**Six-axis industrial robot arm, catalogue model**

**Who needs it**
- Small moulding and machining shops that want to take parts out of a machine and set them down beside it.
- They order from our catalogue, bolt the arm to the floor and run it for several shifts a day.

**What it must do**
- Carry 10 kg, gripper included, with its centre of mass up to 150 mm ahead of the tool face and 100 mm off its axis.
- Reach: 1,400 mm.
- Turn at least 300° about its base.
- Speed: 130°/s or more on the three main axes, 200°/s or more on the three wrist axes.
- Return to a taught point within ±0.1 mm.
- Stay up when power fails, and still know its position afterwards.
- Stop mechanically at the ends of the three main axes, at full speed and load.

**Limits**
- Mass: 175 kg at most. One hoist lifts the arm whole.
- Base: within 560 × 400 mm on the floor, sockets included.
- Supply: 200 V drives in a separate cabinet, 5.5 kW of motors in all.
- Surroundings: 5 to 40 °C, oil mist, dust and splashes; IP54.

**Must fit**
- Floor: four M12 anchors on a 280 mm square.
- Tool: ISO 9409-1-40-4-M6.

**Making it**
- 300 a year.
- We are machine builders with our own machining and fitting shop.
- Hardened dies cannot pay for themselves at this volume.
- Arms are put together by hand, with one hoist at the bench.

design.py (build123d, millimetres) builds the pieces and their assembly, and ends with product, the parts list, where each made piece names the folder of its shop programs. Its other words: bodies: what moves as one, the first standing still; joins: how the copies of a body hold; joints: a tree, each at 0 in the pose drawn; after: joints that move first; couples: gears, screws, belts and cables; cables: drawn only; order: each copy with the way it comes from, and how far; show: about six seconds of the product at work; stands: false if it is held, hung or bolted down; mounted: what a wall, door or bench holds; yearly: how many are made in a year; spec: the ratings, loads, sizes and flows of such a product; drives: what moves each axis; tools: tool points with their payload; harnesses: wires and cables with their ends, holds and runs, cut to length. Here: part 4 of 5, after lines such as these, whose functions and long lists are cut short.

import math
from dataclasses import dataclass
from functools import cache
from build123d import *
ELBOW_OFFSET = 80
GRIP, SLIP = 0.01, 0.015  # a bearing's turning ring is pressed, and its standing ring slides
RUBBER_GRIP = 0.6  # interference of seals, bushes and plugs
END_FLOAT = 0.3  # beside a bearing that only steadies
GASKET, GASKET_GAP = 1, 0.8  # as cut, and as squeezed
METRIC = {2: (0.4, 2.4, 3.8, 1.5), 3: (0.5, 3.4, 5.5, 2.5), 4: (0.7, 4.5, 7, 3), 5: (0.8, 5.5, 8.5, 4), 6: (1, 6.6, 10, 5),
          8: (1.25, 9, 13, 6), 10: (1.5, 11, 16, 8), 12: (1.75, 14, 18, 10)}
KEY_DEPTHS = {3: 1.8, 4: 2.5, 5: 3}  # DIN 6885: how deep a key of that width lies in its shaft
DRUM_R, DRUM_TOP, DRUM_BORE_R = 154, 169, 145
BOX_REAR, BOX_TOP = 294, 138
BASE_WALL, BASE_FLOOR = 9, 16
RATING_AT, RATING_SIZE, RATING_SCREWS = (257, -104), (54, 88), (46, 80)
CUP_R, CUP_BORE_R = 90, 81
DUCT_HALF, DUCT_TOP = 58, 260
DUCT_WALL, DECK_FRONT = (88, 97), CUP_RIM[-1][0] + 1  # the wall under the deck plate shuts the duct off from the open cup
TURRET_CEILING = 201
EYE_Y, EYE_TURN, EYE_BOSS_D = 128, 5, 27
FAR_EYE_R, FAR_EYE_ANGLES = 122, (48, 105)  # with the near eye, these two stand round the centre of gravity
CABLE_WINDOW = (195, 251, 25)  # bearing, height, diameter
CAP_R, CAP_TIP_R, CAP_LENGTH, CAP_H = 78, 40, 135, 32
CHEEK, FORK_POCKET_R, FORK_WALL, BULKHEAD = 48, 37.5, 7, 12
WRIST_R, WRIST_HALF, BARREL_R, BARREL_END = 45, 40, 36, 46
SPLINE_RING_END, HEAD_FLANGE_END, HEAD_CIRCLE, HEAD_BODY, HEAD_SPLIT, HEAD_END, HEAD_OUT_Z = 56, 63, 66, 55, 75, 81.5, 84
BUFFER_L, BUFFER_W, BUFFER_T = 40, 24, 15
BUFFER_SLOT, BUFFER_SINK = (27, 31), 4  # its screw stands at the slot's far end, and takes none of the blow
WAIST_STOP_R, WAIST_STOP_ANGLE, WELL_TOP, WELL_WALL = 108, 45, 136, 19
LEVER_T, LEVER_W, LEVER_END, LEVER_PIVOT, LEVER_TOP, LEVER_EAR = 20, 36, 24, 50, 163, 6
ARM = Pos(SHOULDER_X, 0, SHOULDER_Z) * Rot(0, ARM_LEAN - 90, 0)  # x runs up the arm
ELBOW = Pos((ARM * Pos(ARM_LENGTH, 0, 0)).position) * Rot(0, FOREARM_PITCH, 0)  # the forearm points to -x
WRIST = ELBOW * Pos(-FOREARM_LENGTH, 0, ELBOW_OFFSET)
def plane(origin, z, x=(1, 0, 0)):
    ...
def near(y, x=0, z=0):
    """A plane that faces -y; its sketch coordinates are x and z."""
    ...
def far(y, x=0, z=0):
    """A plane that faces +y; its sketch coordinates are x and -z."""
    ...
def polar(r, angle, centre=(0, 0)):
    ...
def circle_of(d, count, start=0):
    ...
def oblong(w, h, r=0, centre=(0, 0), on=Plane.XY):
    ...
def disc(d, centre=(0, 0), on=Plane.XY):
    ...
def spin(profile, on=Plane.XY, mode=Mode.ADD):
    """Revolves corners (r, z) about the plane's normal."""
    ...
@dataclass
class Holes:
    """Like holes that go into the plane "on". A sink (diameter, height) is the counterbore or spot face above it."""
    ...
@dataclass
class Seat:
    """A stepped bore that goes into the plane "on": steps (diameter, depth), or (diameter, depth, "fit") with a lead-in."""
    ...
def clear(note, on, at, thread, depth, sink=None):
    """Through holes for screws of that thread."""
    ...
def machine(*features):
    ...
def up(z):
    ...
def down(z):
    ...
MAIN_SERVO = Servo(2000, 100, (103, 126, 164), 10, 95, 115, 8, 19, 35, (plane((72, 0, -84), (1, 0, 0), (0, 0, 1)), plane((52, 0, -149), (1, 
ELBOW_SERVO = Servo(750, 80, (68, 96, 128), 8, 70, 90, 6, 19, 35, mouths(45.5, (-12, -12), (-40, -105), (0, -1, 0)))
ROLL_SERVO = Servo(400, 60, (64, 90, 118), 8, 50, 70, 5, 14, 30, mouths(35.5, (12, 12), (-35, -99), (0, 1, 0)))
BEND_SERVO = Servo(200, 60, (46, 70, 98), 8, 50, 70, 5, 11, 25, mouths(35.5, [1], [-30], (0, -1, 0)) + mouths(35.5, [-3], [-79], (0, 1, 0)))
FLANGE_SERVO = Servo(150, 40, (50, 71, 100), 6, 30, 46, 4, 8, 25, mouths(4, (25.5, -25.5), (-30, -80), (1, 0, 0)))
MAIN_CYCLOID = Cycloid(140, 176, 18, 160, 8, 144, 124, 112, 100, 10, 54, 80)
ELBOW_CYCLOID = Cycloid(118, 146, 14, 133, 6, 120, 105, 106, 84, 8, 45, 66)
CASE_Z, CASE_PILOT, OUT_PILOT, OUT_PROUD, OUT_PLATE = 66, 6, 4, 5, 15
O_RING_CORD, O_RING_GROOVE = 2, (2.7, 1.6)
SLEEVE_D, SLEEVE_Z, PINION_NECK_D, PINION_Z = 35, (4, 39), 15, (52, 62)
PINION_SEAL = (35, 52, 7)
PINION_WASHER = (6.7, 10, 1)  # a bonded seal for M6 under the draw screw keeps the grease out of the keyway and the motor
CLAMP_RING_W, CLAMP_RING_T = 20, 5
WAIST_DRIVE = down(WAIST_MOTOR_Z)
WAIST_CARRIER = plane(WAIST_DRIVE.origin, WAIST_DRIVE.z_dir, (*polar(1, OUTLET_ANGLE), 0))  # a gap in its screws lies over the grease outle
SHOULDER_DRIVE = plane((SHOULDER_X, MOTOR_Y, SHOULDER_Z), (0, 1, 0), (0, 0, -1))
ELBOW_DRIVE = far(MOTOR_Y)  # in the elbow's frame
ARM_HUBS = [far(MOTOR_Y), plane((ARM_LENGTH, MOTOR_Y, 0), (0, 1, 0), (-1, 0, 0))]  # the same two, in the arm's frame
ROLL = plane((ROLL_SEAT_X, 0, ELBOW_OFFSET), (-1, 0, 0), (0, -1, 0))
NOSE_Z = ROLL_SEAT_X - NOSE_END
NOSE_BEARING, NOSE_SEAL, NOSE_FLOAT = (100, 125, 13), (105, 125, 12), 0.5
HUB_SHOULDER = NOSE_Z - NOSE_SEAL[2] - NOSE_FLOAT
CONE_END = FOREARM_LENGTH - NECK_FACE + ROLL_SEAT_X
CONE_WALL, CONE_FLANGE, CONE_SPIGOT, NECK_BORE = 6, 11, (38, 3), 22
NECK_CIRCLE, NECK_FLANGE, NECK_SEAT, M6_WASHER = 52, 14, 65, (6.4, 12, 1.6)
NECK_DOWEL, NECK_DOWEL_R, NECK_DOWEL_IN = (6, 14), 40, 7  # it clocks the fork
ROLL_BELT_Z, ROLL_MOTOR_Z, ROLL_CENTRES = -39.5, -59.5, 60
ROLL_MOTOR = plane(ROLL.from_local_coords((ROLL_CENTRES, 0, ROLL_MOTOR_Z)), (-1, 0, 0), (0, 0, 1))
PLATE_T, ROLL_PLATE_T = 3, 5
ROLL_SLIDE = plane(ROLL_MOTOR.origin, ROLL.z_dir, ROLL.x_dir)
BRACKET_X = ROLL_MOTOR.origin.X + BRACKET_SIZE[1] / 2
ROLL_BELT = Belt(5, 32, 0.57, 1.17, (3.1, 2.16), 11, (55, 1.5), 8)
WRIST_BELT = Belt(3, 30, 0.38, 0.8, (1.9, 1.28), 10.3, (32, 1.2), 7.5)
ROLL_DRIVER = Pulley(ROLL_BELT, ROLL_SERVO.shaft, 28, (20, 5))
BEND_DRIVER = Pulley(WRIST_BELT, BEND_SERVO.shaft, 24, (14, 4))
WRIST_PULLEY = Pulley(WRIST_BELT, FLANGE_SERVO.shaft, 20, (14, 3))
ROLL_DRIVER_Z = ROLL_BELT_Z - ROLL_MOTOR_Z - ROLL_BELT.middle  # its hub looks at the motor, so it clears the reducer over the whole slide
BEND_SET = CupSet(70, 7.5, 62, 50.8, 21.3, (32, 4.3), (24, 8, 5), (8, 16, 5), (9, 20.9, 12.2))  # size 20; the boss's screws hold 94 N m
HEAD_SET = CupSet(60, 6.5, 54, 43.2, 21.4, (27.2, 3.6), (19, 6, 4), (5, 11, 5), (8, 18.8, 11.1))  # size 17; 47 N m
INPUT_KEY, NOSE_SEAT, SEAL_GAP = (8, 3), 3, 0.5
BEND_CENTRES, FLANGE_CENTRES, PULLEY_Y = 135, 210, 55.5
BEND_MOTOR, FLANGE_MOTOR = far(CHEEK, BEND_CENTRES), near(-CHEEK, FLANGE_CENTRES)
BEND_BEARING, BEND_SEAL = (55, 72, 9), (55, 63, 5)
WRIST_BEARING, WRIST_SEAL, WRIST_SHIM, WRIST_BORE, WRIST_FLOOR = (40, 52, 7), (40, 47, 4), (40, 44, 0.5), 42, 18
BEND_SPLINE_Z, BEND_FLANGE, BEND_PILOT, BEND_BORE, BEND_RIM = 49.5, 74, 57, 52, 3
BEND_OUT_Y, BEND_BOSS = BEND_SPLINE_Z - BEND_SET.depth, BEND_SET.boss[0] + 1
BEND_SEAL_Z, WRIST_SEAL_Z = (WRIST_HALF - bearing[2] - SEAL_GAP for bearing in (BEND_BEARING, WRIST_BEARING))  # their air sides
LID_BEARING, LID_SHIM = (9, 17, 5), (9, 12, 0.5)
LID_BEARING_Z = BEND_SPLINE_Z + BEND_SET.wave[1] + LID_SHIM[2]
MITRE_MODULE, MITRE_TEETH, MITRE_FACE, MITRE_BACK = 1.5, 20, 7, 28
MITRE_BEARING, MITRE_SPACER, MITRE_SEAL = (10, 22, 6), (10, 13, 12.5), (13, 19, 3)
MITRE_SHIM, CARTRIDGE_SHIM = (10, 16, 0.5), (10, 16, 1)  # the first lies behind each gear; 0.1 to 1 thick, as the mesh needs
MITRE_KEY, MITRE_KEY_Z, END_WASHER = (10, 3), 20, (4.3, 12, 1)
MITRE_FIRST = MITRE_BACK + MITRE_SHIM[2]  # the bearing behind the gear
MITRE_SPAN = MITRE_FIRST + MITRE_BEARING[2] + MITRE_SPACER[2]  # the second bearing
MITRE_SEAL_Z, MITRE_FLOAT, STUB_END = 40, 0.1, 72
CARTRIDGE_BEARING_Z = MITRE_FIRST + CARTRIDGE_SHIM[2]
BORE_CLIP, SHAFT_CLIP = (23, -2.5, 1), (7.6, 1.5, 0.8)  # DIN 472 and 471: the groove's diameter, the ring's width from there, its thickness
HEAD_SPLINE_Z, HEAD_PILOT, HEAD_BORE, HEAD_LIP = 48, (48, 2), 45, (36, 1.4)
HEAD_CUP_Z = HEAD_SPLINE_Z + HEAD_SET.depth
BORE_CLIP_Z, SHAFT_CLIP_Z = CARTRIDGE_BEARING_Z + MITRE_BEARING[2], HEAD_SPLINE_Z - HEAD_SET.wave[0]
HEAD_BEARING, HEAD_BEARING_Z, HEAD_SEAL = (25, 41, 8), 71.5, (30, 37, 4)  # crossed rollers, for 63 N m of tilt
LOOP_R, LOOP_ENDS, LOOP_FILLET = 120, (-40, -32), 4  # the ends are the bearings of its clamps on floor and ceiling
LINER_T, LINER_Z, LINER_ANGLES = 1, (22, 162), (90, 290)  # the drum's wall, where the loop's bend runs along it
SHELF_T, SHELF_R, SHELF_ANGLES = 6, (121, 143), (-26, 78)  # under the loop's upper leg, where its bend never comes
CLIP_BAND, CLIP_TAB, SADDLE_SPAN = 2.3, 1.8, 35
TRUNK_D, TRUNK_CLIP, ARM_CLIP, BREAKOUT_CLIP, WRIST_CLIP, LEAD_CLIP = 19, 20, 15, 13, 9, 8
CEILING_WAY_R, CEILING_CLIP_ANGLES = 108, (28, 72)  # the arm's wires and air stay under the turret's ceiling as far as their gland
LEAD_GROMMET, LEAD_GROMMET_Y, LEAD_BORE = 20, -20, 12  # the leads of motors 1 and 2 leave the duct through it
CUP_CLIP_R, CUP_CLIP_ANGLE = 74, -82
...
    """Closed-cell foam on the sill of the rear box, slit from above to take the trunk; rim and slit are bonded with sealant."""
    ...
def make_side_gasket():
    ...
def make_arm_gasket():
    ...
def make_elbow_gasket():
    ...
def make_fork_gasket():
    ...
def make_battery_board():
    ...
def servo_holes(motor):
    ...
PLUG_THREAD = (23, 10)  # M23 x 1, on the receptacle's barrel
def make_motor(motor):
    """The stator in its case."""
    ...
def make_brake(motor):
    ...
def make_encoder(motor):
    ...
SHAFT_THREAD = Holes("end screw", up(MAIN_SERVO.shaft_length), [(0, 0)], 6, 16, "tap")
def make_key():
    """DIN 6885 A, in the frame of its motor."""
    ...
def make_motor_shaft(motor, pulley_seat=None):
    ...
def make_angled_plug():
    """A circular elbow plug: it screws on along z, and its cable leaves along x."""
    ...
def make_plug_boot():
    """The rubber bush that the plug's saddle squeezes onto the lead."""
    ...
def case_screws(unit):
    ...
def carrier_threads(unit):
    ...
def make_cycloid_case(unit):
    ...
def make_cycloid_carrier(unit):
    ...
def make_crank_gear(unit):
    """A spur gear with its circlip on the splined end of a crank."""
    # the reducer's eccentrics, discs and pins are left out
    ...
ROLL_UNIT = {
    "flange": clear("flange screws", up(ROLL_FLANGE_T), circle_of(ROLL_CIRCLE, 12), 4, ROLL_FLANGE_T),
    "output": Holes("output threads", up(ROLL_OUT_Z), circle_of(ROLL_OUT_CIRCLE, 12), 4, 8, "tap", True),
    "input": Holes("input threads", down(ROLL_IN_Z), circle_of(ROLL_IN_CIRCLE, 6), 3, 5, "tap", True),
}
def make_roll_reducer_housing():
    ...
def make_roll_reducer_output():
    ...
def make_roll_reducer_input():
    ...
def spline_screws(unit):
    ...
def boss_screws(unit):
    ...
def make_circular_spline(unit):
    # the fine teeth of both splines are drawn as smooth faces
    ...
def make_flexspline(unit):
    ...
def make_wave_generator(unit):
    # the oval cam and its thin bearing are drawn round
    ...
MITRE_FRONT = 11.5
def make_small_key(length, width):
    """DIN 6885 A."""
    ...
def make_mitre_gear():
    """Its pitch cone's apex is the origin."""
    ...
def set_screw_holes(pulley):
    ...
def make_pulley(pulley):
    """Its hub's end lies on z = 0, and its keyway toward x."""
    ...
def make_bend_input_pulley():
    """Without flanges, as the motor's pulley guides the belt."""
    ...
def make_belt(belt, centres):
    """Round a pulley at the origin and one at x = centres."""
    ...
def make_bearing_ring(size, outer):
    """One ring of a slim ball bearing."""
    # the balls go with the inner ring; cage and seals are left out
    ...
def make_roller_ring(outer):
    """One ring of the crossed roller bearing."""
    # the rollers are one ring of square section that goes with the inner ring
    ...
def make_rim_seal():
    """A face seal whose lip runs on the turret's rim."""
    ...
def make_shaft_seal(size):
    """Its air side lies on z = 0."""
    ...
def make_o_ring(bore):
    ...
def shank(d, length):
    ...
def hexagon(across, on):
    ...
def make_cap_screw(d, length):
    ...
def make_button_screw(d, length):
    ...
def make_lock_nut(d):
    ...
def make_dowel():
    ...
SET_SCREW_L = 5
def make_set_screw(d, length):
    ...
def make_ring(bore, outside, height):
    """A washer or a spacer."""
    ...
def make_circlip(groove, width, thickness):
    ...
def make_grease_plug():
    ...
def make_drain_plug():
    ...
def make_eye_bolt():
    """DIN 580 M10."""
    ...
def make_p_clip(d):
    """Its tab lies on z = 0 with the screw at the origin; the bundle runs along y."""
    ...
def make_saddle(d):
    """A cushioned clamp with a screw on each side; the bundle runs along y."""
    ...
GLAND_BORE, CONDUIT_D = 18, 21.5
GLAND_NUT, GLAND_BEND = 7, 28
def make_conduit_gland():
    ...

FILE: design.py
# the outlet of the curved gland, placed like a straight gland's seat
GLAND_OUTLET = plane((GLAND_BEND - GLAND_NUT, 0, GLAND_NUT + GLAND_BEND), (1, 0, 0), (0, 1, 0))


def make_curved_gland():
    with BuildPart() as gland:
        extrude(hexagon(32, up(0)), GLAND_NUT)
        extrude(disc(GLAND_THREAD), -8)
        machine(Seat("bore", up(GLAND_NUT), [(CONDUIT_D, GLAND_NUT - 2), (GLAND_BORE + 2, GLAND_NUT + 8)]))
        revolve(up(GLAND_NUT) * (disc(28) - disc(CONDUIT_D)), Axis((GLAND_BEND, 0, GLAND_NUT), (0, 1, 0)), 90)
        spin([(CONDUIT_D / 2, GLAND_NUT), (15, GLAND_NUT), (15, GLAND_H, 2), (CONDUIT_D / 2, GLAND_H)], GLAND_OUTLET)
    return gland.part


BUSH_BORE = 9


def make_cable_bush():
    """A slit rubber bush that grips the wrist's wires in the cone's neck."""
    r = (NECK_BORE + RUBBER_GRIP) / 2
    with BuildPart() as bush:
        spin([(BUSH_BORE / 2, -8), (r, -8), (r, 0), (r + 2, 0), (r + 2, 2), (BUSH_BORE / 2, 2, 1.5)])
    return bush.part


def make_window_grommet():
    """Lines the window through which the leads of motor 2 leave the cup."""
    r, barb = (CABLE_WINDOW[2] + RUBBER_GRIP) / 2, CUP_BORE_R - CUP_R - 1.2
    with BuildPart() as grommet:
        spin([(r - 2, barb - 2), (r - 1, barb - 2), (r + 0.5, barb), (r, barb), (r, 0), (r + 1, 0), (r + 0.5, 1), (r - 2, 1, 0.8)])
    return grommet.part


def make_lead_grommet():
    """A split rubber block in the notch of the duct's wall; the deck plate holds it down."""
    (front, rear), side = DUCT_WALL, LEAD_GROMMET
    with BuildPart() as grommet:
        extrude(oblong(rear - front, side + RUBBER_GRIP, 0, ((front + rear) / 2, 0)), -side)
        extrude([oblong(2, side + 4, 0, (x, 0)) for x in (front - 1, rear + 1)], -side - 2)
        extrude(disc(LEAD_BORE, (0, -side / 2), Plane.YZ), 2 * rear, mode=Mode.SUBTRACT)
    return grommet.part


def make_web_plug():
    r, barb = (WEB_HOLE + RUBBER_GRIP) / 2, -FORK_WALL - 1
    with BuildPart() as plug:
        spin([(0, 0), (r - 3, 0), (r - 3, barb - 3), (r - 1, barb - 3), (r + 0.8, barb), (r, barb), (r, 0), (r + 3, 0), (r + 2, 2), (0, 2)])
    return plug.part


AIR_FITTING_L = 18


def make_air_fitting():
    with BuildPart() as fitting:
        extrude(hexagon(17, up(0)), 5)
        spin([(0, -AIR_FITTING_L), (7, -AIR_FITTING_L), (7, 5), (6, 5), (6, 12), (0, 12)])
        extrude(disc(6), AIR_FITTING_L, both=True, mode=Mode.SUBTRACT)
    return fitting.part


INSERT_SIZE, INSERT_BACK, INSERT_EARTH = (76, 32), 12, 40
INSERT_ROWS, INSERT_ROW_PITCH = 4, 7  # the pins stand on an even grid
POWER_PINS, SIGNAL_PINS = (32, 2.5, 8), (40, 1.6, 6.5)  # Han 32 EE and Han 40 D: count, diameter, pitch along a row


def make_socket_housing():
    """Heavy-duty bulkhead housing, size 16 B."""
    with BuildPart() as housing:
        extrude(oblong(*SOCKET_FLANGE), 4)
        extrude(oblong(93, 43, 5), 27)
        extrude(disc(6, (0, 17), Plane.YZ), 52, both=True)  # pegs for the hood's locking lever
        extrude(oblong(*INSERT_SIZE, 2), 27, mode=Mode.SUBTRACT)
        extrude(oblong(INSERT_SIZE[0] + 8, INSERT_SIZE[1] + 3, 2, on=up(14)), 13, mode=Mode.SUBTRACT)
        machine(clear("screws", up(4), SOCKET_SCREWS, 4, 4))
    return housing.part


def make_socket_insert(count, pin_d, pitch):
    """The male half; the earth blades of its end frames stand higher than its pins, so they make first and break last."""
    with BuildPart() as insert:
        extrude(oblong(*INSERT_SIZE, 2, on=up(-INSERT_BACK)), INSERT_BACK + 14)
        extrude(oblong(INSERT_SIZE[0] + 7, INSERT_SIZE[1], 2, on=up(14)), 3)
        with BuildSketch(up(17)):
            with GridLocations(pitch, INSERT_ROW_PITCH, count // INSERT_ROWS, INSERT_ROWS):
                Circle(pin_d / 2)
        extrude(amount=7)
        for side in (-1, 1):
            extrude(oblong(1.5, 10, centre=(side * INSERT_SIZE[0] / 2, 0), on=up(17)), 10)
        extrude(oblong(5, 8, centre=(INSERT_EARTH, 0)), -INSERT_BACK)  # the earth terminal
    return insert.part


def make_earth_bar():
    width, length, height = BAR_SIZE
    ways = [(0, BAR_PITCH * (k - (BAR_WAYS - 1) / 2)) for k in range(BAR_WAYS)]
    with BuildPart() as bar:
        extrude(oblong(width, length), height)
        extrude([disc(4, at, up(1)) for at in ways], height, mode=Mode.SUBTRACT)
        extrude([disc(5, (y, height / 2), Plane.YZ.offset(-width / 2)) for _, y in ways], -3)  # heads of the clamping screws
        machine(clear("screws", up(height), BAR_SCREWS, 4, height))
    return bar.part


def make_standoff():
    with BuildPart() as standoff:
        extrude(hexagon(5.5, up(0)), STANDOFF_H)
        spin([*shank(3, PANEL_T), (0, 0)])
        extrude(disc(3, on=up(STANDOFF_H)), -6, mode=Mode.SUBTRACT)
    return standoff.part


# ================================================================ assembly
DRIVES = [WAIST_DRIVE.location, SHOULDER_DRIVE.location, ELBOW * ELBOW_DRIVE.location]  # motors and cases of axes 1 to 3
CARRIERS = [WAIST_CARRIER.location, *(ARM * hub.location for hub in ARM_HUBS)]
CYCLOIDS = [MAIN_CYCLOID, MAIN_CYCLOID, ELBOW_CYCLOID]
CRANKS = [[carrier * Rot(0, 0, 120 * k) * Pos(*unit.cranks[0]) for k in range(3)] for carrier, unit in zip(CARRIERS, CYCLOIDS)]
AXIS_4, MOTOR_4 = ELBOW * ROLL.location, ELBOW * ROLL_MOTOR.location
FAR_SIDE, NEAR_SIDE, AXIS_6 = (WRIST * on.location for on in (far(0), near(0), BARREL))
MOTOR_5, MOTOR_6 = WRIST * BEND_MOTOR.location, WRIST * FLANGE_MOTOR.location
MITRES = [NEAR_SIDE, AXIS_6 * Rot(0, 0, 180 / MITRE_TEETH)]
BEND_GEAR, HEAD_GEAR = FAR_SIDE * Pos(Z=BEND_SPLINE_Z), AXIS_6 * down(HEAD_SPLINE_Z).location
PULLEYS = [(MOTOR_4 * Pos(Z=ROLL_DRIVER_Z), ROLL_DRIVER), (MOTOR_5 * Pos(Z=PULLEY_Y - CHEEK), BEND_DRIVER),
           (NEAR_SIDE * Pos(Z=PULLEY_Y), WRIST_PULLEY), (MOTOR_6 * Pos(Z=PULLEY_Y - CHEEK), WRIST_PULLEY)]
SET_SCREWS = [place * radial(pulley.bore / 2 + tip + SET_SCREW_L, angle, pulley.belt.hub / 2).location for place, pulley in PULLEYS
              for angle, tip in ((0, pulley.key[1] - KEY_DEPTHS[pulley.key[1]]), (90, -GRIP))]


def key_in(frame, seat):
    return frame * seat.places(-seat.depth)[0]


PULLEY_KEYS = [key_in(place, pulley.seat(0)) for place, pulley in PULLEYS]
INPUT_KEYS = [key_in(FAR_SIDE, BEND_INPUT["hub key"]), key_in(FAR_SIDE, BEND_INPUT["pulley key"]), key_in(MITRES[1], FLANGE_INPUT["hub key"])]
MITRE_BEARINGS = [NEAR_SIDE * Pos(Z=MITRE_FIRST), NEAR_SIDE * Pos(Z=MITRE_SPAN), MITRES[1] * Pos(Z=CARTRIDGE_BEARING_Z)]
END_WASHERS = [*(place * down(MITRE_FRONT).location for place in MITRES), FAR_SIDE * Pos(Z=STUB_END + END_FLOAT)]
ARM_BUFFERS = [seat.location for seat in SHOULDER_STOPS] + [ELBOW * seat.location for seat in ELBOW_STOPS]
WAIST_BUFFERS = [WELL.location * Pos(side * (LEVER_W / 2 + WELL_HALF) / 2, (WELL_TOP + WELL_LEDGE) / 2) for side in (-1, 1)]
PLUGS = [drive * mouth.location * Rot(0, 0, turn) for drive, turns in zip(DRIVES, ((-72, -58), (75, 40))) for mouth, turn in zip(MAIN_SERVO.sockets, turns)]
CAPS = [ARM * seat.location for seat in CAP_SEATS]
# The two hoses meet the arm straight along axes 2 and 3
CURVED_GLAND = TURRET_GLAND.location * Rot(0, 0, 115)
GLANDS = [ELBOW * ELBOW_GLAND.location, *(cap * Pos(Z=GASKET_GAP + CAP_H) for cap in CAPS)]


def clip_at(r, angle, z, side):
    """The frame of a clip round the waist's axis, which stands (side 1) or hangs (-1); its x looks outward."""
    return plane((*polar(r, angle), z), (0, 0, side), (*polar(1, angle), 0)).location


TRUNK_CLIPS = [clip_at(LOOP_R, LOOP_ENDS[0], BASE_FLOOR, 1), clip_at(LOOP_R, LOOP_ENDS[1], TURRET_CEILING, -1), HOSE_STAY.offset(PLATE_T).location * HOSE_CLAMP]
ARM_CLIPS = [ARM * UPPER_ARM[f"{end} clip"].places()[0] * Rot(0, 0, 90) for end in ("shoulder", "elbow")]
ARM_CLIPS += [clip_at(CEILING_WAY_R + clip_reach(ARM_CLIP), angle, TURRET_CEILING, -1) for angle in CEILING_CLIP_ANGLES]
LEAD_CLIPS = [clip_at(CUP_CLIP_R, CUP_CLIP_ANGLE, DUCT_TOP, 1), ELBOW * ELBOW_HOUSING["lead clip"].places()[0] * Rot(0, 0, ELBOW_LEAD_SCREW[1] + 180)]
PLUG_FEET = [ELBOW * place for place in ELBOW_HOUSING["plug bracket"].places(SHEET_T)]
BREAKOUT = PLUG_FEET[1] * Pos(Z=CLIP_SPACER[2]) * Rot(0, 0, 100)
ELBOW_CLIP = ELBOW * near(WRIST_CLIP_Y, *WRIST_CLIP_SCREW).location * Rot(0, 0, -90)
STAY = ELBOW * STAY_SEAT.location * plane((*STAY_FOOT, 0), (0, 0, 1), Vector(WRIST_CLIP_SCREW) - Vector(STAY_FOOT)).location
BRACKET = ELBOW * plane((BRACKET_X, ELBOW_MOUTH.origin.Y, ELBOW_OFFSET), (0, -1, 0), (0, 0, 1)).location
GUARD = plane((GUARD_MID, GUARD_Y, CUP_FLOOR), (0, 1, 0), (0, 0, -1)).location
REAR = PANEL.location
PANEL_SOCKETS = [REAR * Pos(*at, PANEL_T + GASKET_GAP) for at in SOCKETS]
BOARD = REAR * Pos(*BOARD_AT) * down(-STANDOFF_H).location
EARTH_BAR = REAR * Pos(*BAR_AT) * down(0).location
AIR_FITTINGS = [REAR * Pos(*PANEL_AIR, PANEL_T), ELBOW * ELBOW_AIR.location]
EARTHS = [REAR * Pos(*EARTH_AT) * down(0).location, BASE_EARTH.location, ARM * UPPER_ARM["earth"].places()[0]]
GREASE_PORTS = [*TURRET["waist grease"].places(), *TURRET["shoulder grease"].places(), *(ELBOW * p for p in ELBOW_HOUSING["elbow grease"].places()),
                WRIST * WRIST_BODY["grease"].places()[0], *(ARM * UPPER_ARM[f"{end} grease"].places()[0] for end in ("shoulder", "elbow")),
                WRIST * WRIST_BODY["vent"].places()[0]]
SQUEEZED = Pos(Z=(GASKET_GAP - GASKET) / 2)
WASHER_T, RING_LUG_T, LOCK_WASHER, KEEPER = 2.5, 0.8, (5.1, 9.2, 1.2), (8.4, 24, 2)
ANCHOR_SHANK = BASE["anchors"].depth + WASHER_T  # drawn down to the floor only


def case_ring(unit):
    """Bore of the O-ring on a reducer's pilot."""
    return unit.pilot - O_RING_CORD - O_RING_GROOVE[1]

def on(frames, holes, lift=0):
    """The places of a hole pattern in one frame or several."""
    return [frame * place for frame in (frames if isinstance(frames, list) else [frames]) for place in holes.places(lift)]


if __name__ == "__main__":
    cap, button = make_cap_screw, make_button_screw
    arm_cover, arm_gasket, fork_cover, fork_gasket = make_arm_cover(), make_arm_gasket(), make_fork_cover(), make_fork_gasket()
    main_motor, main_brake, main_encoder = make_motor(MAIN_SERVO), make_brake(MAIN_SERVO), make_encoder(MAIN_SERVO)
    main_shaft, plug, boot = make_motor_shaft(MAIN_SERVO), make_angled_plug(), make_plug_boot()
    main_case, main_carrier, main_crank = make_cycloid_case(MAIN_CYCLOID), make_cycloid_carrier(MAIN_CYCLOID), make_crank_gear(MAIN_CYCLOID)
    elbow_crank, pinion, key, pinion_seal = make_crank_gear(ELBOW_CYCLOID), make_pinion(), make_key(), make_shaft_seal(PINION_SEAL)
    main_case_ring, main_face_ring, pinion_washer = make_o_ring(case_ring(MAIN_CYCLOID)), make_o_ring(MAIN_CYCLOID.face_ring), make_ring(*PINION_WASHER)
    mitre_gear, mitre_shim, end_washer, m6_washer = make_mitre_gear(), make_ring(*MITRE_SHIM), make_ring(*END_WASHER), make_ring(*M6_WASHER)
    mitre_outer, mitre_inner = make_bearing_ring(MITRE_BEARING, True), make_bearing_ring(MITRE_BEARING, False)
    wrist_pulley, set_screw, grease_plug = make_pulley(WRIST_PULLEY), make_set_screw(4, SET_SCREW_L), make_grease_plug()
    buffer, keeper, eye_bolt, air_fitting = make_stop_buffer(), make_ring(*KEEPER), make_eye_bolt(), make_air_fitting()
    gland, lock_washer = make_conduit_gland(), make_ring(*LOCK_WASHER)
    waist_buffer, blanking_screw, lead_clip = make_waist_buffer(), make_set_screw(8, 10), make_p_clip(LEAD_CLIP)
    trunk_clip, arm_clip, washer = make_saddle(TRUNK_CLIP), make_p_clip(ARM_CLIP), make_ring(13, 24, WASHER_T)
    socket_housing, socket_gasket, standoff = make_socket_housing(), make_socket_gasket(), make_standoff()
    plate_screws = on(WRIST, FORK["bend plate"], PLATE_T) + on(WRIST, FORK["flange plate"], PLATE_T)
    assembly = Compound(children=[
        Pos() * make_base(),  # Base-1
        *[p * washer for p in BASE["anchors"].places()],  # Anchor washer
        *[p * cap(12, ANCHOR_SHANK) for p in BASE["anchors"].places(WASHER_T)],  # Anchor screw
        Pos(Z=DRUM_TOP) * make_rim_seal(),  # Rim seal-1
        OUTLET.location * make_drain_plug(),  # Drain plug-1
        Rot(0, 0, LINER_ANGLES[0]) * make_loop_liner(),  # Loop liner-1
        Pos(Z=SHELF_Z) * make_loop_shelf(),  # Loop shelf-1
        *[p * button(4, 12) for p in BASE["shelf"].places(SHELF_T)],  # Shelf screw
        BOX_SEAL.location * make_box_seal(),  # Box seal-1
        PAD.location * SQUEEZED * make_side_gasket(),  # Side gasket-1
        PAD.offset(GASKET_GAP).location * make_side_plate(),  # Side plate-1
        *[p * button(4, 8) for p in BASE["side plate"].places(GASKET_GAP + SHEET_T)],  # Side plate screw
        Pos(*RATING_AT, BOX_TOP) * make_rating_plate(),  # Rating plate-1
        *[p * button(3, 5) for p in BASE["rating plate"].places(RATING_T)],  # Rating plate screw
        REAR * Pos(Z=-GASKET_GAP) * SQUEEZED * make_panel_gasket(),  # Panel gasket-1
        REAR * make_connector_panel(),  # Connector panel-1
        *[p * button(5, 12) for p in BASE["panel"].places(GASKET_GAP + PANEL_T)],  # Panel screw
        *[p * Pos(Z=-GASKET_GAP) * SQUEEZED * socket_gasket for p in PANEL_SOCKETS],  # Socket gasket
        PANEL_SOCKETS[0] * socket_housing,  # Socket housing-1
        PANEL_SOCKETS[0] * make_socket_insert(*POWER_PINS),  # Socket insert-1
        PANEL_SOCKETS[1] * socket_housing,  # Signal socket housing-1
        PANEL_SOCKETS[1] * make_socket_insert(*SIGNAL_PINS),  # Signal socket insert-1
        *[p * cap(4, 10) for p in on(REAR, CONNECTOR_PANEL["sockets"], GASKET_GAP + 4)],  # Socket screw
        *[p * Rot(180, 0, 0) * standoff for p in on(REAR, CONNECTOR_PANEL["board"], -PANEL_T)],  # Standoff
        BOARD * make_battery_board(),  # Battery board-1
        *[BOARD * Pos(*at, BOARD_T) * cap(3, 6) for at in BOARD_SCREWS],  # Board screw
        *[p * Pos(Z=RING_LUG_T) * lock_washer for p in EARTHS],  # Earth lock washer
        *[p * Pos(Z=RING_LUG_T + LOCK_WASHER[2]) * button(5, 8) for p in EARTHS],  # Earth screw
        EARTH_BAR * make_earth_bar(),  # Earth bar-1
        *[EARTH_BAR * Pos(*at, BAR_SIZE[2]) * cap(4, 16) for at in BAR_SCREWS],  # Earth bar screw
        *[p * air_fitting for p in AIR_FITTINGS],  # Air fitting

        Pos() * make_turret(),  # Turret-1
        LEAD_NOTCH.location * make_lead_grommet(),  # Lead grommet-1
        DECK.location * SQUEEZED * make_deck_gasket(),  # Deck gasket-1
        Pos(Z=DUCT_TOP) * make_deck_plate(),  # Deck plate-1
        *[p * button(4, 10) for p in TURRET["deck"].places(GASKET_GAP + SHEET_T)],  # Deck screw
        GUARD * make_motor_guard(),  # Motor guard-1
        *[p * cap(4, 8) for p in TURRET["guard"].places(SHEET_T)],  # Motor guard screw
        GUARD * Pos(*GUARD_STUD, SHEET_T) * cap(5, 10),  # Guard stud-1
        GUARD * Pos(*GUARD_STUD) * down(0).location * make_lock_nut(5),  # Guard nut-1
        *[p * Rot(0, 0, turn) * eye_bolt for p, turn in zip(TURRET["eyes"].places(), (EYE_TURN, *FAR_EYE_ANGLES))],  # Eye bolt
        *[p * blanking_screw for p in TURRET["bosses"].places(-2)],  # Blanking screw
        WINDOW.offset(-3).location * make_window_grommet(),  # Window grommet-1
        *[p * waist_buffer for p in WAIST_BUFFERS],  # Waist buffer
        *[p * buffer for p in ARM_BUFFERS],  # Stop buffer
        *[p * Pos(BUFFER_SLOT[1], 0, BUFFER_T - BUFFER_SINK) * button(5, 20) for p in ARM_BUFFERS],  # Buffer screw
        WELL.offset(-LEVER_T / 2).location * make_stop_lever(),  # Stop lever-1
        *[p * keeper for p in BASE["keepers"].places()],  # Keeper washer
        *[p * button(8, 12) for p in BASE["keepers"].places(KEEPER[2])],  # Keeper screw

        *[p * main_motor for p in DRIVES[:2]],  # Main motor
        *[p * main_brake for p in DRIVES[:2]],  # Main brake
        *[p * main_encoder for p in DRIVES[:2]],  # Main encoder
        *[p * main_shaft for p in CARRIERS[:2]],  # Main motor shaft
        *[p * cap(8, 20) for p in on(DRIVES[:2], servo_holes(MAIN_SERVO))],  # Main motor screw
        *[p * plug for p in PLUGS],  # Angled plug
        *[p * boot for p in PLUGS],  # Plug boot
        *[p * key for p in CARRIERS],  # Key
        *[p * pinion for p in CARRIERS],  # Pinion
        *[p * Pos(Z=PINION_Z[1]) * pinion_washer for p in CARRIERS],  # Pinion washer
        *[p * Pos(Z=PINION_Z[1] + PINION_WASHER[2]) * cap(6, 40) for p in CARRIERS],  # Pinion screw
        *[p * Pos(Z=SLEEVE_Z[0]) * pinion_seal for p in DRIVES],  # Pinion seal
        *[p * main_case for p in DRIVES[:2]],  # Main reducer case
        *[p * main_carrier for p in CARRIERS[:2]],  # Main reducer carrier
        *[p * main_crank for p in CRANKS[0] + CRANKS[1]],  # Main crank gear
        *[p * Pos(Z=CASE_Z - CASE_PILOT / 2) * main_case_ring for p in DRIVES[:2]],  # Main case O-ring
        *[p * Pos(Z=MAIN_CYCLOID.out_z - O_RING_GROOVE[1] / 2) * main_face_ring for p in CARRIERS[:2]],  # Main carrier O-ring
        *[p * cap(8, 30) for p in on(DRIVES[:2], case_screws(MAIN_CYCLOID))],  # Main case screw
        CARRIERS[1] * Pos(Z=MAIN_CYCLOID.out_z + OUT_PLATE) * make_shoulder_clamp_ring(),  # Shoulder clamp ring-1
        *[p * cap(10, 35) for p in BASE["carrier"].places() + on(ARM, UPPER_ARM["shoulder carrier"], CLAMP_RING_T)],  # Main carrier screw
        *[p * grease_plug for p in GREASE_PORTS],  # Grease plug

        ARM * make_upper_arm(),  # Upper arm-1
        *[p * SQUEEZED * arm_gasket for p in CAPS],  # Arm gasket
        *[p * Pos(Z=GASKET_GAP) * arm_cover for p in CAPS],  # Arm cover
        *[p * cap(4, 16) for p in on(CAPS, ARM_COVER["screws"], GASKET_GAP)],  # Arm cover screw

        ELBOW * make_elbow_housing(),  # Elbow housing-1
        ELBOW * ELBOW_MOUTH.location * SQUEEZED * make_elbow_gasket(),  # Elbow gasket-1
        ELBOW * make_elbow_cover(),  # Elbow cover-1
        *[p * cap(4, 25) for p in on(ELBOW, ELBOW_COVER["screws"])],  # Elbow cover screw
        DRIVES[2] * make_motor(ELBOW_SERVO),  # Elbow motor-1
        DRIVES[2] * make_brake(ELBOW_SERVO),  # Elbow brake-1
        DRIVES[2] * make_encoder(ELBOW_SERVO),  # Elbow encoder-1
        CARRIERS[2] * make_motor_shaft(ELBOW_SERVO),  # Elbow motor shaft-1
        *[p * cap(6, 18) for p in on(DRIVES[2], servo_holes(ELBOW_SERVO))],  # Elbow motor screw
        DRIVES[2] * make_cycloid_case(ELBOW_CYCLOID),  # Elbow reducer case-1
        CARRIERS[2] * make_cycloid_carrier(ELBOW_CYCLOID),  # Elbow reducer carrier-1
        *[p * elbow_crank for p in CRANKS[2]],  # Elbow crank gear
        DRIVES[2] * Pos(Z=CASE_Z - CASE_PILOT / 2) * make_o_ring(case_ring(ELBOW_CYCLOID)),  # Elbow case O-ring-1
        CARRIERS[2] * Pos(Z=ELBOW_CYCLOID.out_z - O_RING_GROOVE[1] / 2) * make_o_ring(ELBOW_CYCLOID.face_ring),  # Elbow carrier O-ring-1
        *[p * cap(6, 25) for p in on(DRIVES[2], case_screws(ELBOW_CYCLOID))],  # Elbow case screw
        CARRIERS[2] * Pos(Z=ELBOW_CYCLOID.out_z + OUT_PLATE) * make_elbow_clamp_ring(),  # Elbow clamp ring-1
        *[p * cap(8, 35) for p in on(ARM, UPPER_ARM["elbow carrier"], CLAMP_RING_T)],  # Elbow carrier screw

        AXIS_4 * make_roll_reducer_housing(),  # Roll reducer housing-1
        AXIS_4 * make_roll_reducer_output(),  # Roll reducer output-1
        AXIS_4 * make_roll_reducer_input(),  # Roll reducer input-1
        *[p * cap(4, 16) for p in on(AXIS_4, ROLL_UNIT["flange"])],  # Roll reducer screw
        AXIS_4 * make_roll_pulley(),  # Roll pulley-1
        *[p * cap(3, 16) for p in on(AXIS_4, ROLL_PULLEY["screws"])],  # Roll pulley screw
        ELBOW * ROLL_SLIDE.location * make_roll_motor_plate(),  # Roll motor plate-1
        *[p * cap(5, 12) for p in on(MOTOR_4, servo_holes(ROLL_SERVO))],  # Roll motor screw
        BRACKET * make_roll_motor_bracket(),  # Roll motor bracket-1
        *[p * cap(6, 16) for p in on(BRACKET, ROLL_MOTOR_BRACKET["feet"])],  # Roll bracket screw
        *[p * m6_washer for p in on(BRACKET, ROLL_MOTOR_BRACKET["plate"], ROLL_PLATE_T)],  # Roll plate washer
        *[p * cap(6, 25) for p in on(BRACKET, ROLL_MOTOR_BRACKET["plate"], ROLL_PLATE_T + M6_WASHER[2])],  # Roll plate screw
        MOTOR_4 * make_motor(ROLL_SERVO),  # Roll motor-1
        MOTOR_4 * make_brake(ROLL_SERVO),  # Roll brake-1
        MOTOR_4 * make_encoder(ROLL_SERVO),  # Roll encoder-1
        MOTOR_4 * make_motor_shaft(ROLL_SERVO, ROLL_DRIVER.seat(ROLL_DRIVER_Z)),  # Roll motor shaft-1
        PULLEYS[0][0] * make_pulley(ROLL_DRIVER),  # Roll motor pulley-1
        PULLEY_KEYS[0] * make_small_key(*ROLL_DRIVER.key),  # Roll motor key-1
        AXIS_4 * Pos(Z=ROLL_BELT_Z) * make_belt(ROLL_BELT, ROLL_CENTRES),  # Roll belt-1
        AXIS_4 * Pos(Z=HUB_SHOULDER - NOSE_BEARING[2]) * make_bearing_ring(NOSE_BEARING, True),  # Nose bearing outer ring-1
        AXIS_4 * Pos(Z=HUB_SHOULDER - NOSE_BEARING[2]) * make_bearing_ring(NOSE_BEARING, False),  # Nose bearing inner ring-1
        AXIS_4 * down(NOSE_Z).location * make_shaft_seal(NOSE_SEAL),  # Nose seal-1
        AXIS_4 * make_roll_hub(),  # Roll hub-1
        *[p * cap(4, 16) for p in on(AXIS_4, ROLL_HUB["reducer"])],  # Roll hub screw
        AXIS_4 * make_guard_tube(),  # Guard tube-1
        *[p * cap(3, 10) for p in on(AXIS_4, GUARD_TUBE["screws"])],  # Guard tube screw
        AXIS_4 * make_forearm_cone(),  # Forearm cone-1
        *[p * cap(5, 20) for p in on(AXIS_4, CONE["screws"])],  # Cone screw
        on(AXIS_4, CONE["dowel"], -NECK_DOWEL_IN)[0] * make_dowel(),  # Neck dowel-1

        WRIST * make_fork(),  # Fork-1
        *[p * m6_washer for p in on(WRIST, FORK["cone"])],  # Fork washer
        *[p * cap(6, 25) for p in on(WRIST, FORK["cone"], M6_WASHER[2])],  # Fork screw
        WRIST * WEB.location * make_web_plug(),  # Web plug-1
        AXIS_4 * Pos(Z=CONE_END + CONE_SPIGOT[1]) * make_cable_bush(),  # Cable bush-1
        *[WRIST * side.location * SQUEEZED * fork_gasket for side in FORK_SIDES],  # Fork gasket
        *[WRIST * side.offset(GASKET_GAP).location * fork_cover for side in FORK_SIDES],  # Fork cover
        *[p * cap(3, 16) for p in on([WRIST * side.location for side in FORK_SIDES], FORK_COVER["screws"], GASKET_GAP)],  # Fork cover screw
        MOTOR_5 * make_motor(BEND_SERVO),  # Bend motor-1
        MOTOR_5 * make_brake(BEND_SERVO),  # Bend brake-1
        MOTOR_5 * make_encoder(BEND_SERVO),  # Bend encoder-1
        MOTOR_5 * make_motor_shaft(BEND_SERVO, BEND_DRIVER.seat(PULLEY_Y - CHEEK)),  # Bend motor shaft-1
        MOTOR_5 * make_bend_motor_plate(),  # Bend motor plate-1
        PULLEYS[1][0] * make_pulley(BEND_DRIVER),  # Bend motor pulley-1
        PULLEY_KEYS[1] * make_small_key(*BEND_DRIVER.key),  # Bend motor key-1
        *[p * cap(5, 18) for p in on(MOTOR_5, servo_holes(BEND_SERVO))],  # Belt motor screw
        *[p * make_lock_nut(5) for p in on(MOTOR_5, servo_holes(BEND_SERVO).from_behind(), PLATE_T)],  # Belt motor nut
        MOTOR_6 * make_motor(FLANGE_SERVO),  # Flange motor-1
        MOTOR_6 * make_brake(FLANGE_SERVO),  # Flange brake-1
        MOTOR_6 * make_encoder(FLANGE_SERVO),  # Flange encoder-1
        MOTOR_6 * make_motor_shaft(FLANGE_SERVO, WRIST_PULLEY.seat(PULLEY_Y - CHEEK)),  # Flange motor shaft-1
        MOTOR_6 * make_flange_motor_plate(),  # Flange motor plate-1
        *[p * cap(4, 16) for p in on(MOTOR_6, servo_holes(FLANGE_SERVO))],  # Flange motor screw
        *[p * make_lock_nut(4) for p in on(MOTOR_6, servo_holes(FLANGE_SERVO).from_behind(), PLATE_T)],  # Flange motor nut
        *[p * cap(4, 10) for p in plate_screws],  # Motor plate screw
        *[p * wrist_pulley for p, _ in PULLEYS[2:]],  # Wrist pulley
        *[p * make_small_key(*WRIST_PULLEY.key) for p in PULLEY_KEYS[2:]],  # Wrist pulley key
        *[p * set_screw for p in SET_SCREWS],  # Set screw
        FAR_SIDE * Pos(Z=PULLEY_Y + WRIST_BELT.middle) * make_belt(WRIST_BELT, BEND_CENTRES),  # Bend belt-1
        NEAR_SIDE * Pos(Z=PULLEY_Y + WRIST_BELT.middle) * make_belt(WRIST_BELT, FLANGE_CENTRES),  # Flange belt-1

        WRIST * make_wrist_body(),  # Wrist body-1
        FAR_SIDE * make_bend_reducer_housing(),  # Bend reducer housing-1
        FAR_SIDE * make_bend_reducer_lid(),  # Bend reducer lid-1
        BEND_GEAR * make_circular_spline(BEND_SET),  # Bend circular spline-1
        BEND_GEAR * make_flexspline(BEND_SET),  # Bend reducer output-1
        BEND_GEAR * make_wave_generator(BEND_SET),  # Bend wave generator-1
        FAR_SIDE * make_bend_reducer_input(),  # Bend reducer input-1
        FAR_SIDE * make_bend_input_pulley(),  # Bend input pulley-1
        *[p * make_small_key(*INPUT_KEY) for p in INPUT_KEYS],  # Input key
        *[p * cap(3, 18) for p in on(FAR_SIDE, BEND_LID["screws"])],  # Bend reducer screw
        *[p * cap(5, 14) for p in on(BEND_GEAR, boss_screws(BEND_SET))],  # Bend output screw
        FAR_SIDE * Pos(Z=BEND_OUT_Y - NOSE_SEAT) * make_bearing_ring(BEND_SET.nose, True),  # Bend nose bearing outer ring-1
        FAR_SIDE * Pos(Z=BEND_OUT_Y - NOSE_SEAT) * make_bearing_ring(BEND_SET.nose, False),  # Bend nose bearing inner ring-1
        FAR_SIDE * Pos(Z=LID_BEARING_Z) * make_bearing_ring(LID_BEARING, True),  # Lid bearing outer ring-1
        FAR_SIDE * Pos(Z=LID_BEARING_Z) * make_bearing_ring(LID_BEARING, False),  # Lid bearing inner ring-1
        FAR_SIDE * Pos(Z=LID_BEARING_Z - LID_SHIM[2]) * make_ring(*LID_SHIM),  # Lid shim-1
        FAR_SIDE * down(WRIST_HALF).location * make_bearing_ring(BEND_BEARING, True),  # Bend bearing outer ring-1
        FAR_SIDE * down(WRIST_HALF).location * make_bearing_ring(BEND_BEARING, False),  # Bend bearing inner ring-1
        FAR_SIDE * down(BEND_SEAL_Z).location * make_shaft_seal(BEND_SEAL),  # Bend seal-1
        NEAR_SIDE * down(WRIST_HALF).location * make_bearing_ring(WRIST_BEARING, True),  # Wrist bearing outer ring-1
        NEAR_SIDE * down(WRIST_HALF).location * make_bearing_ring(WRIST_BEARING, False),  # Wrist bearing inner ring-1
        NEAR_SIDE * down(WRIST_SEAL_Z).location * make_shaft_seal(WRIST_SEAL),  # Wrist seal-1
        NEAR_SIDE * Pos(Z=WRIST_HALF) * make_ring(*WRIST_SHIM),  # Wrist shim-1
        NEAR_SIDE * make_wrist_sleeve(),  # Wrist sleeve-1

        *[p * cap(4, 12) for p in on(NEAR_SIDE, WRIST_SLEEVE["screws"])],  # Sleeve screw
        *[p * mitre_outer for p in MITRE_BEARINGS],  # Mitre bearing outer ring
        *[p * mitre_inner for p in MITRE_BEARINGS],  # Mitre bearing inner ring
        NEAR_SIDE * make_mitre_shaft(),  # Mitre shaft-1
        *[p * mitre_gear for p in MITRES],  # Mitre gear
        *[key_in(p, MITRE_SHAFT["gear key"]) * make_small_key(*MITRE_KEY) for p in MITRES],  # Mitre key
        *[p * Pos(Z=MITRE_BACK) * mitre_shim for p in MITRES],  # Mitre shim
        NEAR_SIDE * Pos(Z=MITRE_SPAN - MITRE_SPACER[2]) * make_ring(*MITRE_SPACER),  # Mitre spacer-1
        NEAR_SIDE * down(MITRE_SEAL_Z).location * make_shaft_seal(MITRE_SEAL),  # Mitre seal-1
        *[p * end_washer for p in END_WASHERS],  # End washer
        *[p * Pos(Z=END_WASHER[2]) * cap(4, 8) for p in END_WASHERS[:2]],  # End screw
        END_WASHERS[2] * Pos(Z=END_WASHER[2]) * button(4, 8),  # Pulley end screw-1

        AXIS_6 * make_cartridge(),  # Cartridge-1
        *[p * cap(3, 10) for p in on(AXIS_6, CARTRIDGE["screws"])],  # Cartridge screw
        AXIS_6 * Pos(Z=MITRE_FIRST) * make_ring(*CARTRIDGE_SHIM),  # Cartridge shim-1
        AXIS_6 * Pos(Z=BORE_CLIP_Z) * make_circlip(*BORE_CLIP),  # Bore circlip-1
        MITRES[1] * make_flange_input_shaft(),  # Flange input shaft-1
        MITRES[1] * down(HEAD_SPLINE_Z).location * make_wave_generator(HEAD_SET),  # Wave generator-1
        MITRES[1] * Pos(Z=SHAFT_CLIP_Z) * make_circlip(*SHAFT_CLIP),  # Shaft circlip-1
        HEAD_GEAR * make_circular_spline(HEAD_SET),  # Flange circular spline-1
        HEAD_GEAR * make_flexspline(HEAD_SET),  # Flange reducer output-1
        *[p * cap(3, 12) for p in on(HEAD_GEAR, spline_screws(HEAD_SET))],  # Spline screw
        AXIS_6 * make_spline_ring(),  # Spline ring-1
        AXIS_6 * make_flange_reducer_housing(),  # Flange reducer housing-1
        *[p * cap(3, 25) for p in on(AXIS_6, HEAD_HOUSING["screws"])],  # Flange reducer screw
        AXIS_6 * Pos(Z=HEAD_BEARING_Z) * make_roller_ring(True),  # Flange bearing outer ring-1
        AXIS_6 * Pos(Z=HEAD_BEARING_Z) * make_roller_ring(False),  # Flange bearing inner ring-1
        AXIS_6 * make_bearing_cap(),  # Bearing cap-1
        *[p * cap(2, 12) for p in on(AXIS_6, BEARING_CAP["screws"])],  # Bearing cap screw
        AXIS_6 * down(HEAD_OUT_Z - END_FLOAT).location * make_shaft_seal(HEAD_SEAL),  # Flange seal-1
        AXIS_6 * make_output_hub(),  # Output hub-1
        AXIS_6 * down(HEAD_CUP_Z + NOSE_SEAT).location * make_bearing_ring(HEAD_SET.nose, True),  # Flange nose bearing outer ring-1
        AXIS_6 * down(HEAD_CUP_Z + NOSE_SEAT).location * make_bearing_ring(HEAD_SET.nose, False),  # Flange nose bearing inner ring-1
        AXIS_6 * make_tool_flange(),  # Tool flange-1
        *[p * cap(4, 18) for p in on(HEAD_GEAR, boss_screws(HEAD_SET))],  # Tool flange screw

        *[p * gland for p in GLANDS],  # Conduit gland
        CURVED_GLAND * make_curved_gland(),  # Curved gland-1
        *[p * trunk_clip for p in TRUNK_CLIPS],  # Trunk clip
        *[p * Pos(*at, CLIP_TAB) * cap(4, 8) for p in TRUNK_CLIPS for at in circle_of(SADDLE_SPAN, 2)],  # Trunk clip screw
        HOSE_STAY.location * make_hose_stay(),  # Hose stay-1
        *[p * cap(5, 10) for p in TURRET["stay"].places(PLATE_T)],  # Hose stay screw
        *[p * arm_clip for p in ARM_CLIPS],  # Arm clip
        ELBOW_CLIP * make_p_clip(WRIST_CLIP),  # Elbow clip-1
        *[p * lead_clip for p in LEAD_CLIPS],  # Lead clip
        *[p * Pos(Z=CLIP_TAB) * cap(5, 8) for p in (*ARM_CLIPS, *LEAD_CLIPS, ELBOW_CLIP)],  # Clip screw
        ELBOW * PLUG_BRACKET.location * make_plug_bracket(),  # Plug bracket-1
        PLUG_FEET[0] * cap(5, 10),  # Plug bracket screw-1
        PLUG_FEET[1] * make_ring(*CLIP_SPACER),  # Clip spacer-1
        BREAKOUT * make_p_clip(BREAKOUT_CLIP),  # Breakout clip-1
        BREAKOUT * Pos(Z=CLIP_TAB) * cap(5, 30),  # Breakout screw-1
        STAY * make_clip_stay(),  # Clip stay-1
        STAY * Pos(Z=PLATE_T) * cap(5, 10),  # Stay screw-1
    ])


# ================================================================ product
def copies(name, first, last=None):
    """Name-1 to Name-first, or Name-first to Name-last."""
    return [f"{name}-{k}" for k in (range(first, last + 1) if last else range(1, first + 1))]


def at(frame, x=0, y=0, z=0):
    return [round(v, 3) for v in (frame * Pos(x, y, z)).position]


def way(frame, x=0, y=0, z=1):
    return [round(v, 6) for v in ((frame * Pos(x, y, z)).position - frame.position).normalized()]


def made(name, material, finish, features=None):
    threads = [t for feature in (features or {}).values() for t in feature.threads()]
    return {name: {"folder": name.lower().replace(" ", "_"), "material": material, "finish": finish, **({"threads": threads} if threads else {})}}


def bought(name, material, finish, grams, *threads, **more):
    return {"bought": name, "material": material, "finish": finish, "grams": grams, **({"threads": list(threads)} if threads else {}), **more}


def stud(d, length, pitch=None):
    return {"male": True, "d": d, "pitch": pitch or METRIC[d][0], "from": [0, 0, 0], "to": [0, 0, -length]}


def servo(axis, motor, torque, grams):
    """The four parts of one motor; grams: stator, brake, encoder, rotor."""
    name = f"AC servo motor {motor.frame} frame, {motor.watts} W, 200 V, {torque} N m, with 24 V spring brake and 17-bit absolute encoder"
    barrels = [[{"male": True, "d": PLUG_THREAD[0], "pitch": 1, "from": mouth.origin, "to": mouth.offset(PLUG_THREAD[1]).origin}] * (motor is MAIN_SERVO)
               for mouth in motor.sockets]
    return {f"{axis} motor": bought(name, "aluminium", "black paint", grams[0], *barrels[0]),
            f"{axis} brake": bought(name, "steel", "black paint", grams[1]),
            f"{axis} encoder": bought(name, "aluminium", "black paint", grams[2], *barrels[1]),
            f"{axis} motor shaft": bought(name, "steel", "bright steel", grams[3], *SHAFT_THREAD.threads() * (motor.shaft == MAIN_SERVO.shaft))}


def pulley_entry(pulley, grams):
    return bought(f"timing pulley HTD {pulley.belt.pitch}M, {pulley.belt.teeth} teeth, 9 mm belt, bore {pulley.bore} with keyway and two set screws",
                  "aluminium 6061", "aluminium", grams, *(t for hole in set_screw_holes(pulley) for t in hole.threads()))


def key_entry(key, grams):
    return bought(f"parallel key DIN6885 A {key[1]} x {key[1]} x {key[0]}, steel C45", "steel C45", "bright steel", grams)


def bearing_entries(name, kind, outer, inner):
    """Both rings of a bearing, with their grams."""
    return {f"{name} bearing {ring} ring": bought(kind, "bearing steel", "ground steel", grams) for ring, grams in (("outer", outer), ("inner", inner))}


def rings(name, k=1):
    return [f"{name} bearing {ring} ring-{k}" for ring in ("outer", "inner")]


def belt_entry(belt, centres, grams):
    return bought(f"timing belt round-tooth {belt.pitch} mm, 9 wide, endless, {2 * centres + belt.pitch * belt.teeth} long",
                  "rubber", "black rubber", grams, flexible=True)


WHITE, BLACK = "#f4f3f0 paint", "blackened steel"
MAIN_REDUCER = "cycloidal reducer with main bearings and lip seal, 121 to 1, 500 N m"
ELBOW_REDUCER = "cycloidal reducer with main bearings and lip seal, 121 to 1, 167 N m"
ROLL_REDUCER = "strain wave reducer, hollow unit 25, 80 to 1, 63 N m, bore 29"
BEND_REDUCER = "strain wave reducer, cup component set 20, 80 to 1, 34 N m, boss drilled for M5"
FLANGE_REDUCER = "strain wave reducer, cup component set 17, 50 to 1, 16 N m, boss drilled for M4, hub with keyway"
POWER_INLET = "heavy-duty connector 16 B, bulkhead, male insert Han 32 EE, 16 A 500 V, with 32 crimp pins of 2.5 mm for 0.14 to 4 mm2 and a leading earth contact"
SIGNAL_INLET = "heavy-duty connector 16 B, bulkhead, male insert Han 40 D, 10 A 250 V, with 40 crimp pins of 1.6 mm and a leading earth contact"
# Screws of pinions, gears, pulleys, reducers, motors, cone, fork and buffers go in with medium thread locker; threads that pass a wall, with sealant.
# The faces of the circular splines, and of the rings, lid and cap on them, are closed with liquid gasket.
SCREWS = {
    "Side plate screw": "ISO7380 M4x8", "Panel screw": "ISO7380 M5x12", "Socket screw": "ISO4762 M4x10",
    "Board screw": "ISO4762 M3x6", "Motor guard screw": "ISO4762 M4x8", "Main motor screw": "ISO4762 M8x20",
    "Pinion screw": "ISO4762 M6x40", "Main case screw": "ISO4762 M8x30", "Elbow cover screw": "ISO4762 M4x25",
    "Elbow motor screw": "ISO4762 M6x18", "Elbow case screw": "ISO4762 M6x25", "Roll reducer screw": "ISO4762 M4x16",
    "Roll pulley screw": "ISO4762 M3x16", "Roll bracket screw": "ISO4762 M6x16", "Roll hub screw": "ISO4762 M4x16", "Guard tube screw": "ISO4762 M3x10",
    "Cone screw": "ISO4762 M5x20", "Fork screw": "ISO4762 M6x25", "Belt motor screw": "ISO4762 M5x18", "Flange motor screw": "ISO4762 M4x16",
    "Motor plate screw": "ISO4762 M4x10", "Set screw": "ISO4026 M4x5", "Bend reducer screw": "ISO4762 M3x18", "Bend output screw": "ISO4762 M5x14",
    "Sleeve screw": "ISO4762 M4x12", "Flange reducer screw": "ISO4762 M3x25", "Tool flange screw": "ISO4762 M4x18", "Clip screw": "ISO4762 M5x8",
    "Buffer screw": "ISO7380 M5x20", "Keeper screw": "ISO7380 M8x12", "Shelf screw": "ISO7380 M4x12", "Roll motor screw": "ISO4762 M5x12",
    "End screw": "ISO4762 M4x8", "Stay screw": "ISO4762 M5x10",
    "Roll plate screw": "ISO4762 M6x25", "Pulley end screw": "ISO7380 M4x8", "Cartridge screw": "ISO4762 M3x10", "Spline screw": "ISO4762 M3x12",
    "Bearing cap screw": "ISO4762 M2x12", "Blanking screw": "ISO4026 M8x10", "Plug bracket screw": "ISO4762 M5x10", "Breakout screw": "ISO4762 M5x30",
}
BRIGHT_PARTS = {
    "Anchor washer": "ISO7089 M12", "Rating plate screw": "ISO7380 M3x5", "Earth screw": "ISO7380 M5x8", "Deck screw": "ISO7380 M4x10",
    "Arm cover screw": "ISO4762 M4x16", "Fork cover screw": "ISO4762 M3x16", "Belt motor nut": "ISO7040 M5", "Flange motor nut": "ISO10511 M4",
    "Earth bar screw": "ISO4762 M4x16", "Fork washer": "ISO7089 M6", "Roll plate washer": "ISO7089 M6", "Guard stud": "ISO4762 M5x10", "Guard nut": "ISO7040 M5",
    "Hose stay screw": "ISO4762 M5x10", "Trunk clip screw": "ISO4762 M4x8",
    "Main carrier screw": "ISO4762 M10x35", "Elbow carrier screw": "ISO4762 M8x35",  # zinc flake, which leaves class 12.9 free of hydrogen
}
# The A356 castings come from the foundry in temper T6, which is no step of their routes
PIECES = {
    **made("Base", "cast iron", WHITE, BASE),
    **made("Turret", "ductile iron", WHITE, TURRET),
    **made("Upper arm", "aluminium A356", WHITE, UPPER_ARM),
    **made("Arm cover", "aluminium A356", WHITE, ARM_COVER),
    **made("Elbow housing", "aluminium A356", WHITE, ELBOW_HOUSING),
    **made("Elbow cover", "aluminium A356", WHITE),
    **made("Forearm cone", "aluminium A356", WHITE, CONE),
    **made("Fork", "aluminium A356", WHITE, FORK),
    **made("Fork cover", "aluminium A356", WHITE),
    **made("Wrist body", "aluminium A356", WHITE, WRIST_BODY),
    **made("Pinion", "case-hardening steel 16MnCr5", "ground steel"),
    **made("Roll hub", "alloy steel 42CrMo4", BLACK, ROLL_HUB),
    **made("Guard tube", "acetal (POM)", "white plastic"),
    **made("Roll pulley", "aluminium 6061-T6", "anodised aluminium"),
    **made("Mitre shaft", "alloy steel 42CrMo4", "bright steel", MITRE_SHAFT),
    **made("Wrist sleeve", "steel C45", BLACK),
    **made("Cartridge", "steel C45", BLACK),
    **made("Bend reducer housing", "steel C45", BLACK),
    **made("Bend reducer lid", "steel C45", BLACK),
    **made("Bend reducer input", "alloy steel 42CrMo4", "bright steel", BEND_INPUT),
    **made("Flange input shaft", "alloy steel 42CrMo4", "bright steel", FLANGE_INPUT),
    **made("Spline ring", "steel C45", BLACK, SPLINE_RING),
    **made("Flange reducer housing", "alloy steel 42CrMo4", "nickel", HEAD_HOUSING),
    **made("Bearing cap", "steel C45", "nickel"),
    **made("Output hub", "alloy steel 42CrMo4", "bright steel"),
    **made("Tool flange", "alloy steel 42CrMo4", BLACK, TOOL_FLANGE),
    **made("Bend motor plate", "steel DC01", "zinc steel"),
    **made("Flange motor plate", "steel DC01", "zinc steel"),
    **made("Roll motor plate", "mild steel S235", "zinc steel", ROLL_MOTOR_PLATE),
    **made("Roll motor bracket", "mild steel S235", "zinc steel", ROLL_MOTOR_BRACKET),
    **made("Motor guard", "steel DC01", "dark grey paint"),
    **made("Connector panel", "mild steel S235", WHITE, CONNECTOR_PANEL),
    **made("Deck plate", "steel DC01", WHITE),
    **made("Side plate", "steel DC01", WHITE),
    **made("Rating plate", "aluminium 5052-H32", "#303134 paint"),
    **{name: entry for gasket in ("Panel", "Socket", "Side", "Deck", "Arm", "Elbow", "Fork") for name, entry in made(f"{gasket} gasket", "silicone", "white rubber").items()},
    **made("Box seal", "foam", "black foam"),
    **made("Battery board", "FR4", "green"),
    **made("Stop buffer", "TPU", "white plastic"),
    **made("Waist buffer", "TPU", "white plastic"),
    **made("Stop lever", "structural steel S355", "zinc steel"),
    **made("Shoulder clamp ring", "steel C45", "zinc steel"),
    **made("Elbow clamp ring", "steel C45", "zinc steel"),
    **made("Loop shelf", "acetal (POM)", "white plastic"),
    **made("Loop liner", "PET", "clear plastic"),
    **made("Clip stay", "steel DC01", "zinc steel", CLIP_STAY),
    **made("Hose stay", "steel DC01", "zinc steel", HOSE_STAY_HOLES),
    **made("Plug bracket", "steel DC01", "zinc steel"),
    **{name: {"bought": size, "finish": BLACK} for name, size in SCREWS.items()},
    **{name: {"bought": size, "finish": "zinc steel"} for name, size in BRIGHT_PARTS.items()},
    "Anchor screw": bought("floor anchor screw M12 with socket head", "steel", BLACK, 40),
    **servo("Main", MAIN_SERVO, 6.37, (3700, 1000, 280, 1500)),
    **servo("Elbow", ELBOW_SERVO, 2.39, (1500, 720, 220, 720)),
    **servo("Roll", ROLL_SERVO, 1.27, (850, 390, 120, 370)),
    **servo("Bend", BEND_SERVO, 0.64, (610, 360, 120, 220)),
    **servo("Flange", FLANGE_SERVO, 0.48, (360, 170, 70, 120)),
    "Angled plug": bought("circular elbow plug, military style, M23 coupling nut, with cable clamp", "aluminium", "#474d3c paint", 90,
                          *Holes("coupling nut", down(0), [(0, 0)], *PLUG_THREAD, "tap", fine=1).threads()),
    "Plug boot": bought("rubber cable bushing for a military-style cable clamp", "rubber", "black rubber", 4),
    "Main reducer case": bought(MAIN_REDUCER, "alloy steel", "black steel", 2700),
    "Main reducer carrier": bought(MAIN_REDUCER, "alloy steel", "bright steel", 3900, *carrier_threads(MAIN_CYCLOID).threads()),
    "Main crank gear": bought(MAIN_REDUCER, "case-hardened steel", "grey steel", 230),
    "Elbow reducer case": bought(ELBOW_REDUCER, "alloy steel", "black steel", 1550),
    "Elbow reducer carrier": bought(ELBOW_REDUCER, "alloy steel", "bright steel", 2600, *carrier_threads(ELBOW_CYCLOID).threads()),
    "Elbow crank gear": bought(ELBOW_REDUCER, "case-hardened steel", "grey steel", 180),
    "Roll reducer housing": bought(ROLL_REDUCER, "alloy steel", "grey steel", 1428),
    "Roll reducer output": bought(ROLL_REDUCER, "bearing steel", "bright steel", 420, *ROLL_UNIT["output"].threads()),
    "Roll reducer input": bought(ROLL_REDUCER, "alloy steel", "bright steel", 200, *ROLL_UNIT["input"].threads()),
    "Bend circular spline": bought(BEND_REDUCER, "cast iron", "grey steel", 100),
    "Bend reducer output": bought(BEND_REDUCER, "alloy steel", "bright steel", 46),
    "Bend wave generator": bought(BEND_REDUCER, "bearing steel", "bright steel", 105),
    "Flange circular spline": bought(FLANGE_REDUCER, "cast iron", "grey steel", 65),
    "Flange reducer output": bought(FLANGE_REDUCER, "alloy steel", "bright steel", 34),
    "Wave generator": bought(FLANGE_REDUCER, "bearing steel", "bright steel", 66),
    "Roll motor pulley": pulley_entry(ROLL_DRIVER, 75),
    "Bend motor pulley": pulley_entry(BEND_DRIVER, 25),
    "Wrist pulley": pulley_entry(WRIST_PULLEY, 24),
    "Bend input pulley": bought("timing pulley HTD 3M, 30 teeth, 9 mm belt, no flanges, bore 9 with keyway and counterbore", "steel C45", BLACK, 44),
    "Roll motor key": key_entry(ROLL_DRIVER.key, 3.7),
    "Bend motor key": key_entry(BEND_DRIVER.key, 1.6),
    "Wrist pulley key": key_entry(WRIST_PULLEY.key, 0.94),
    "Input key": key_entry(INPUT_KEY, 0.52),
    "Roll belt": belt_entry(ROLL_BELT, ROLL_CENTRES, 9),
    "Bend belt": belt_entry(WRIST_BELT, BEND_CENTRES, 7),
    "Flange belt": belt_entry(WRIST_BELT, FLANGE_CENTRES, 10),
    "Mitre gear": bought("bevel gear, mitre, module 1.5, 20 teeth, bore 10 with keyway, hardened", "case-hardened steel", "grey steel", 42),
    "Mitre key": key_entry(MITRE_KEY, 0.66),
    "Mitre shim": bought("shim ring 10 x 16 x 0.5, steel, DIN 988", "steel", "bright steel", 0.48),
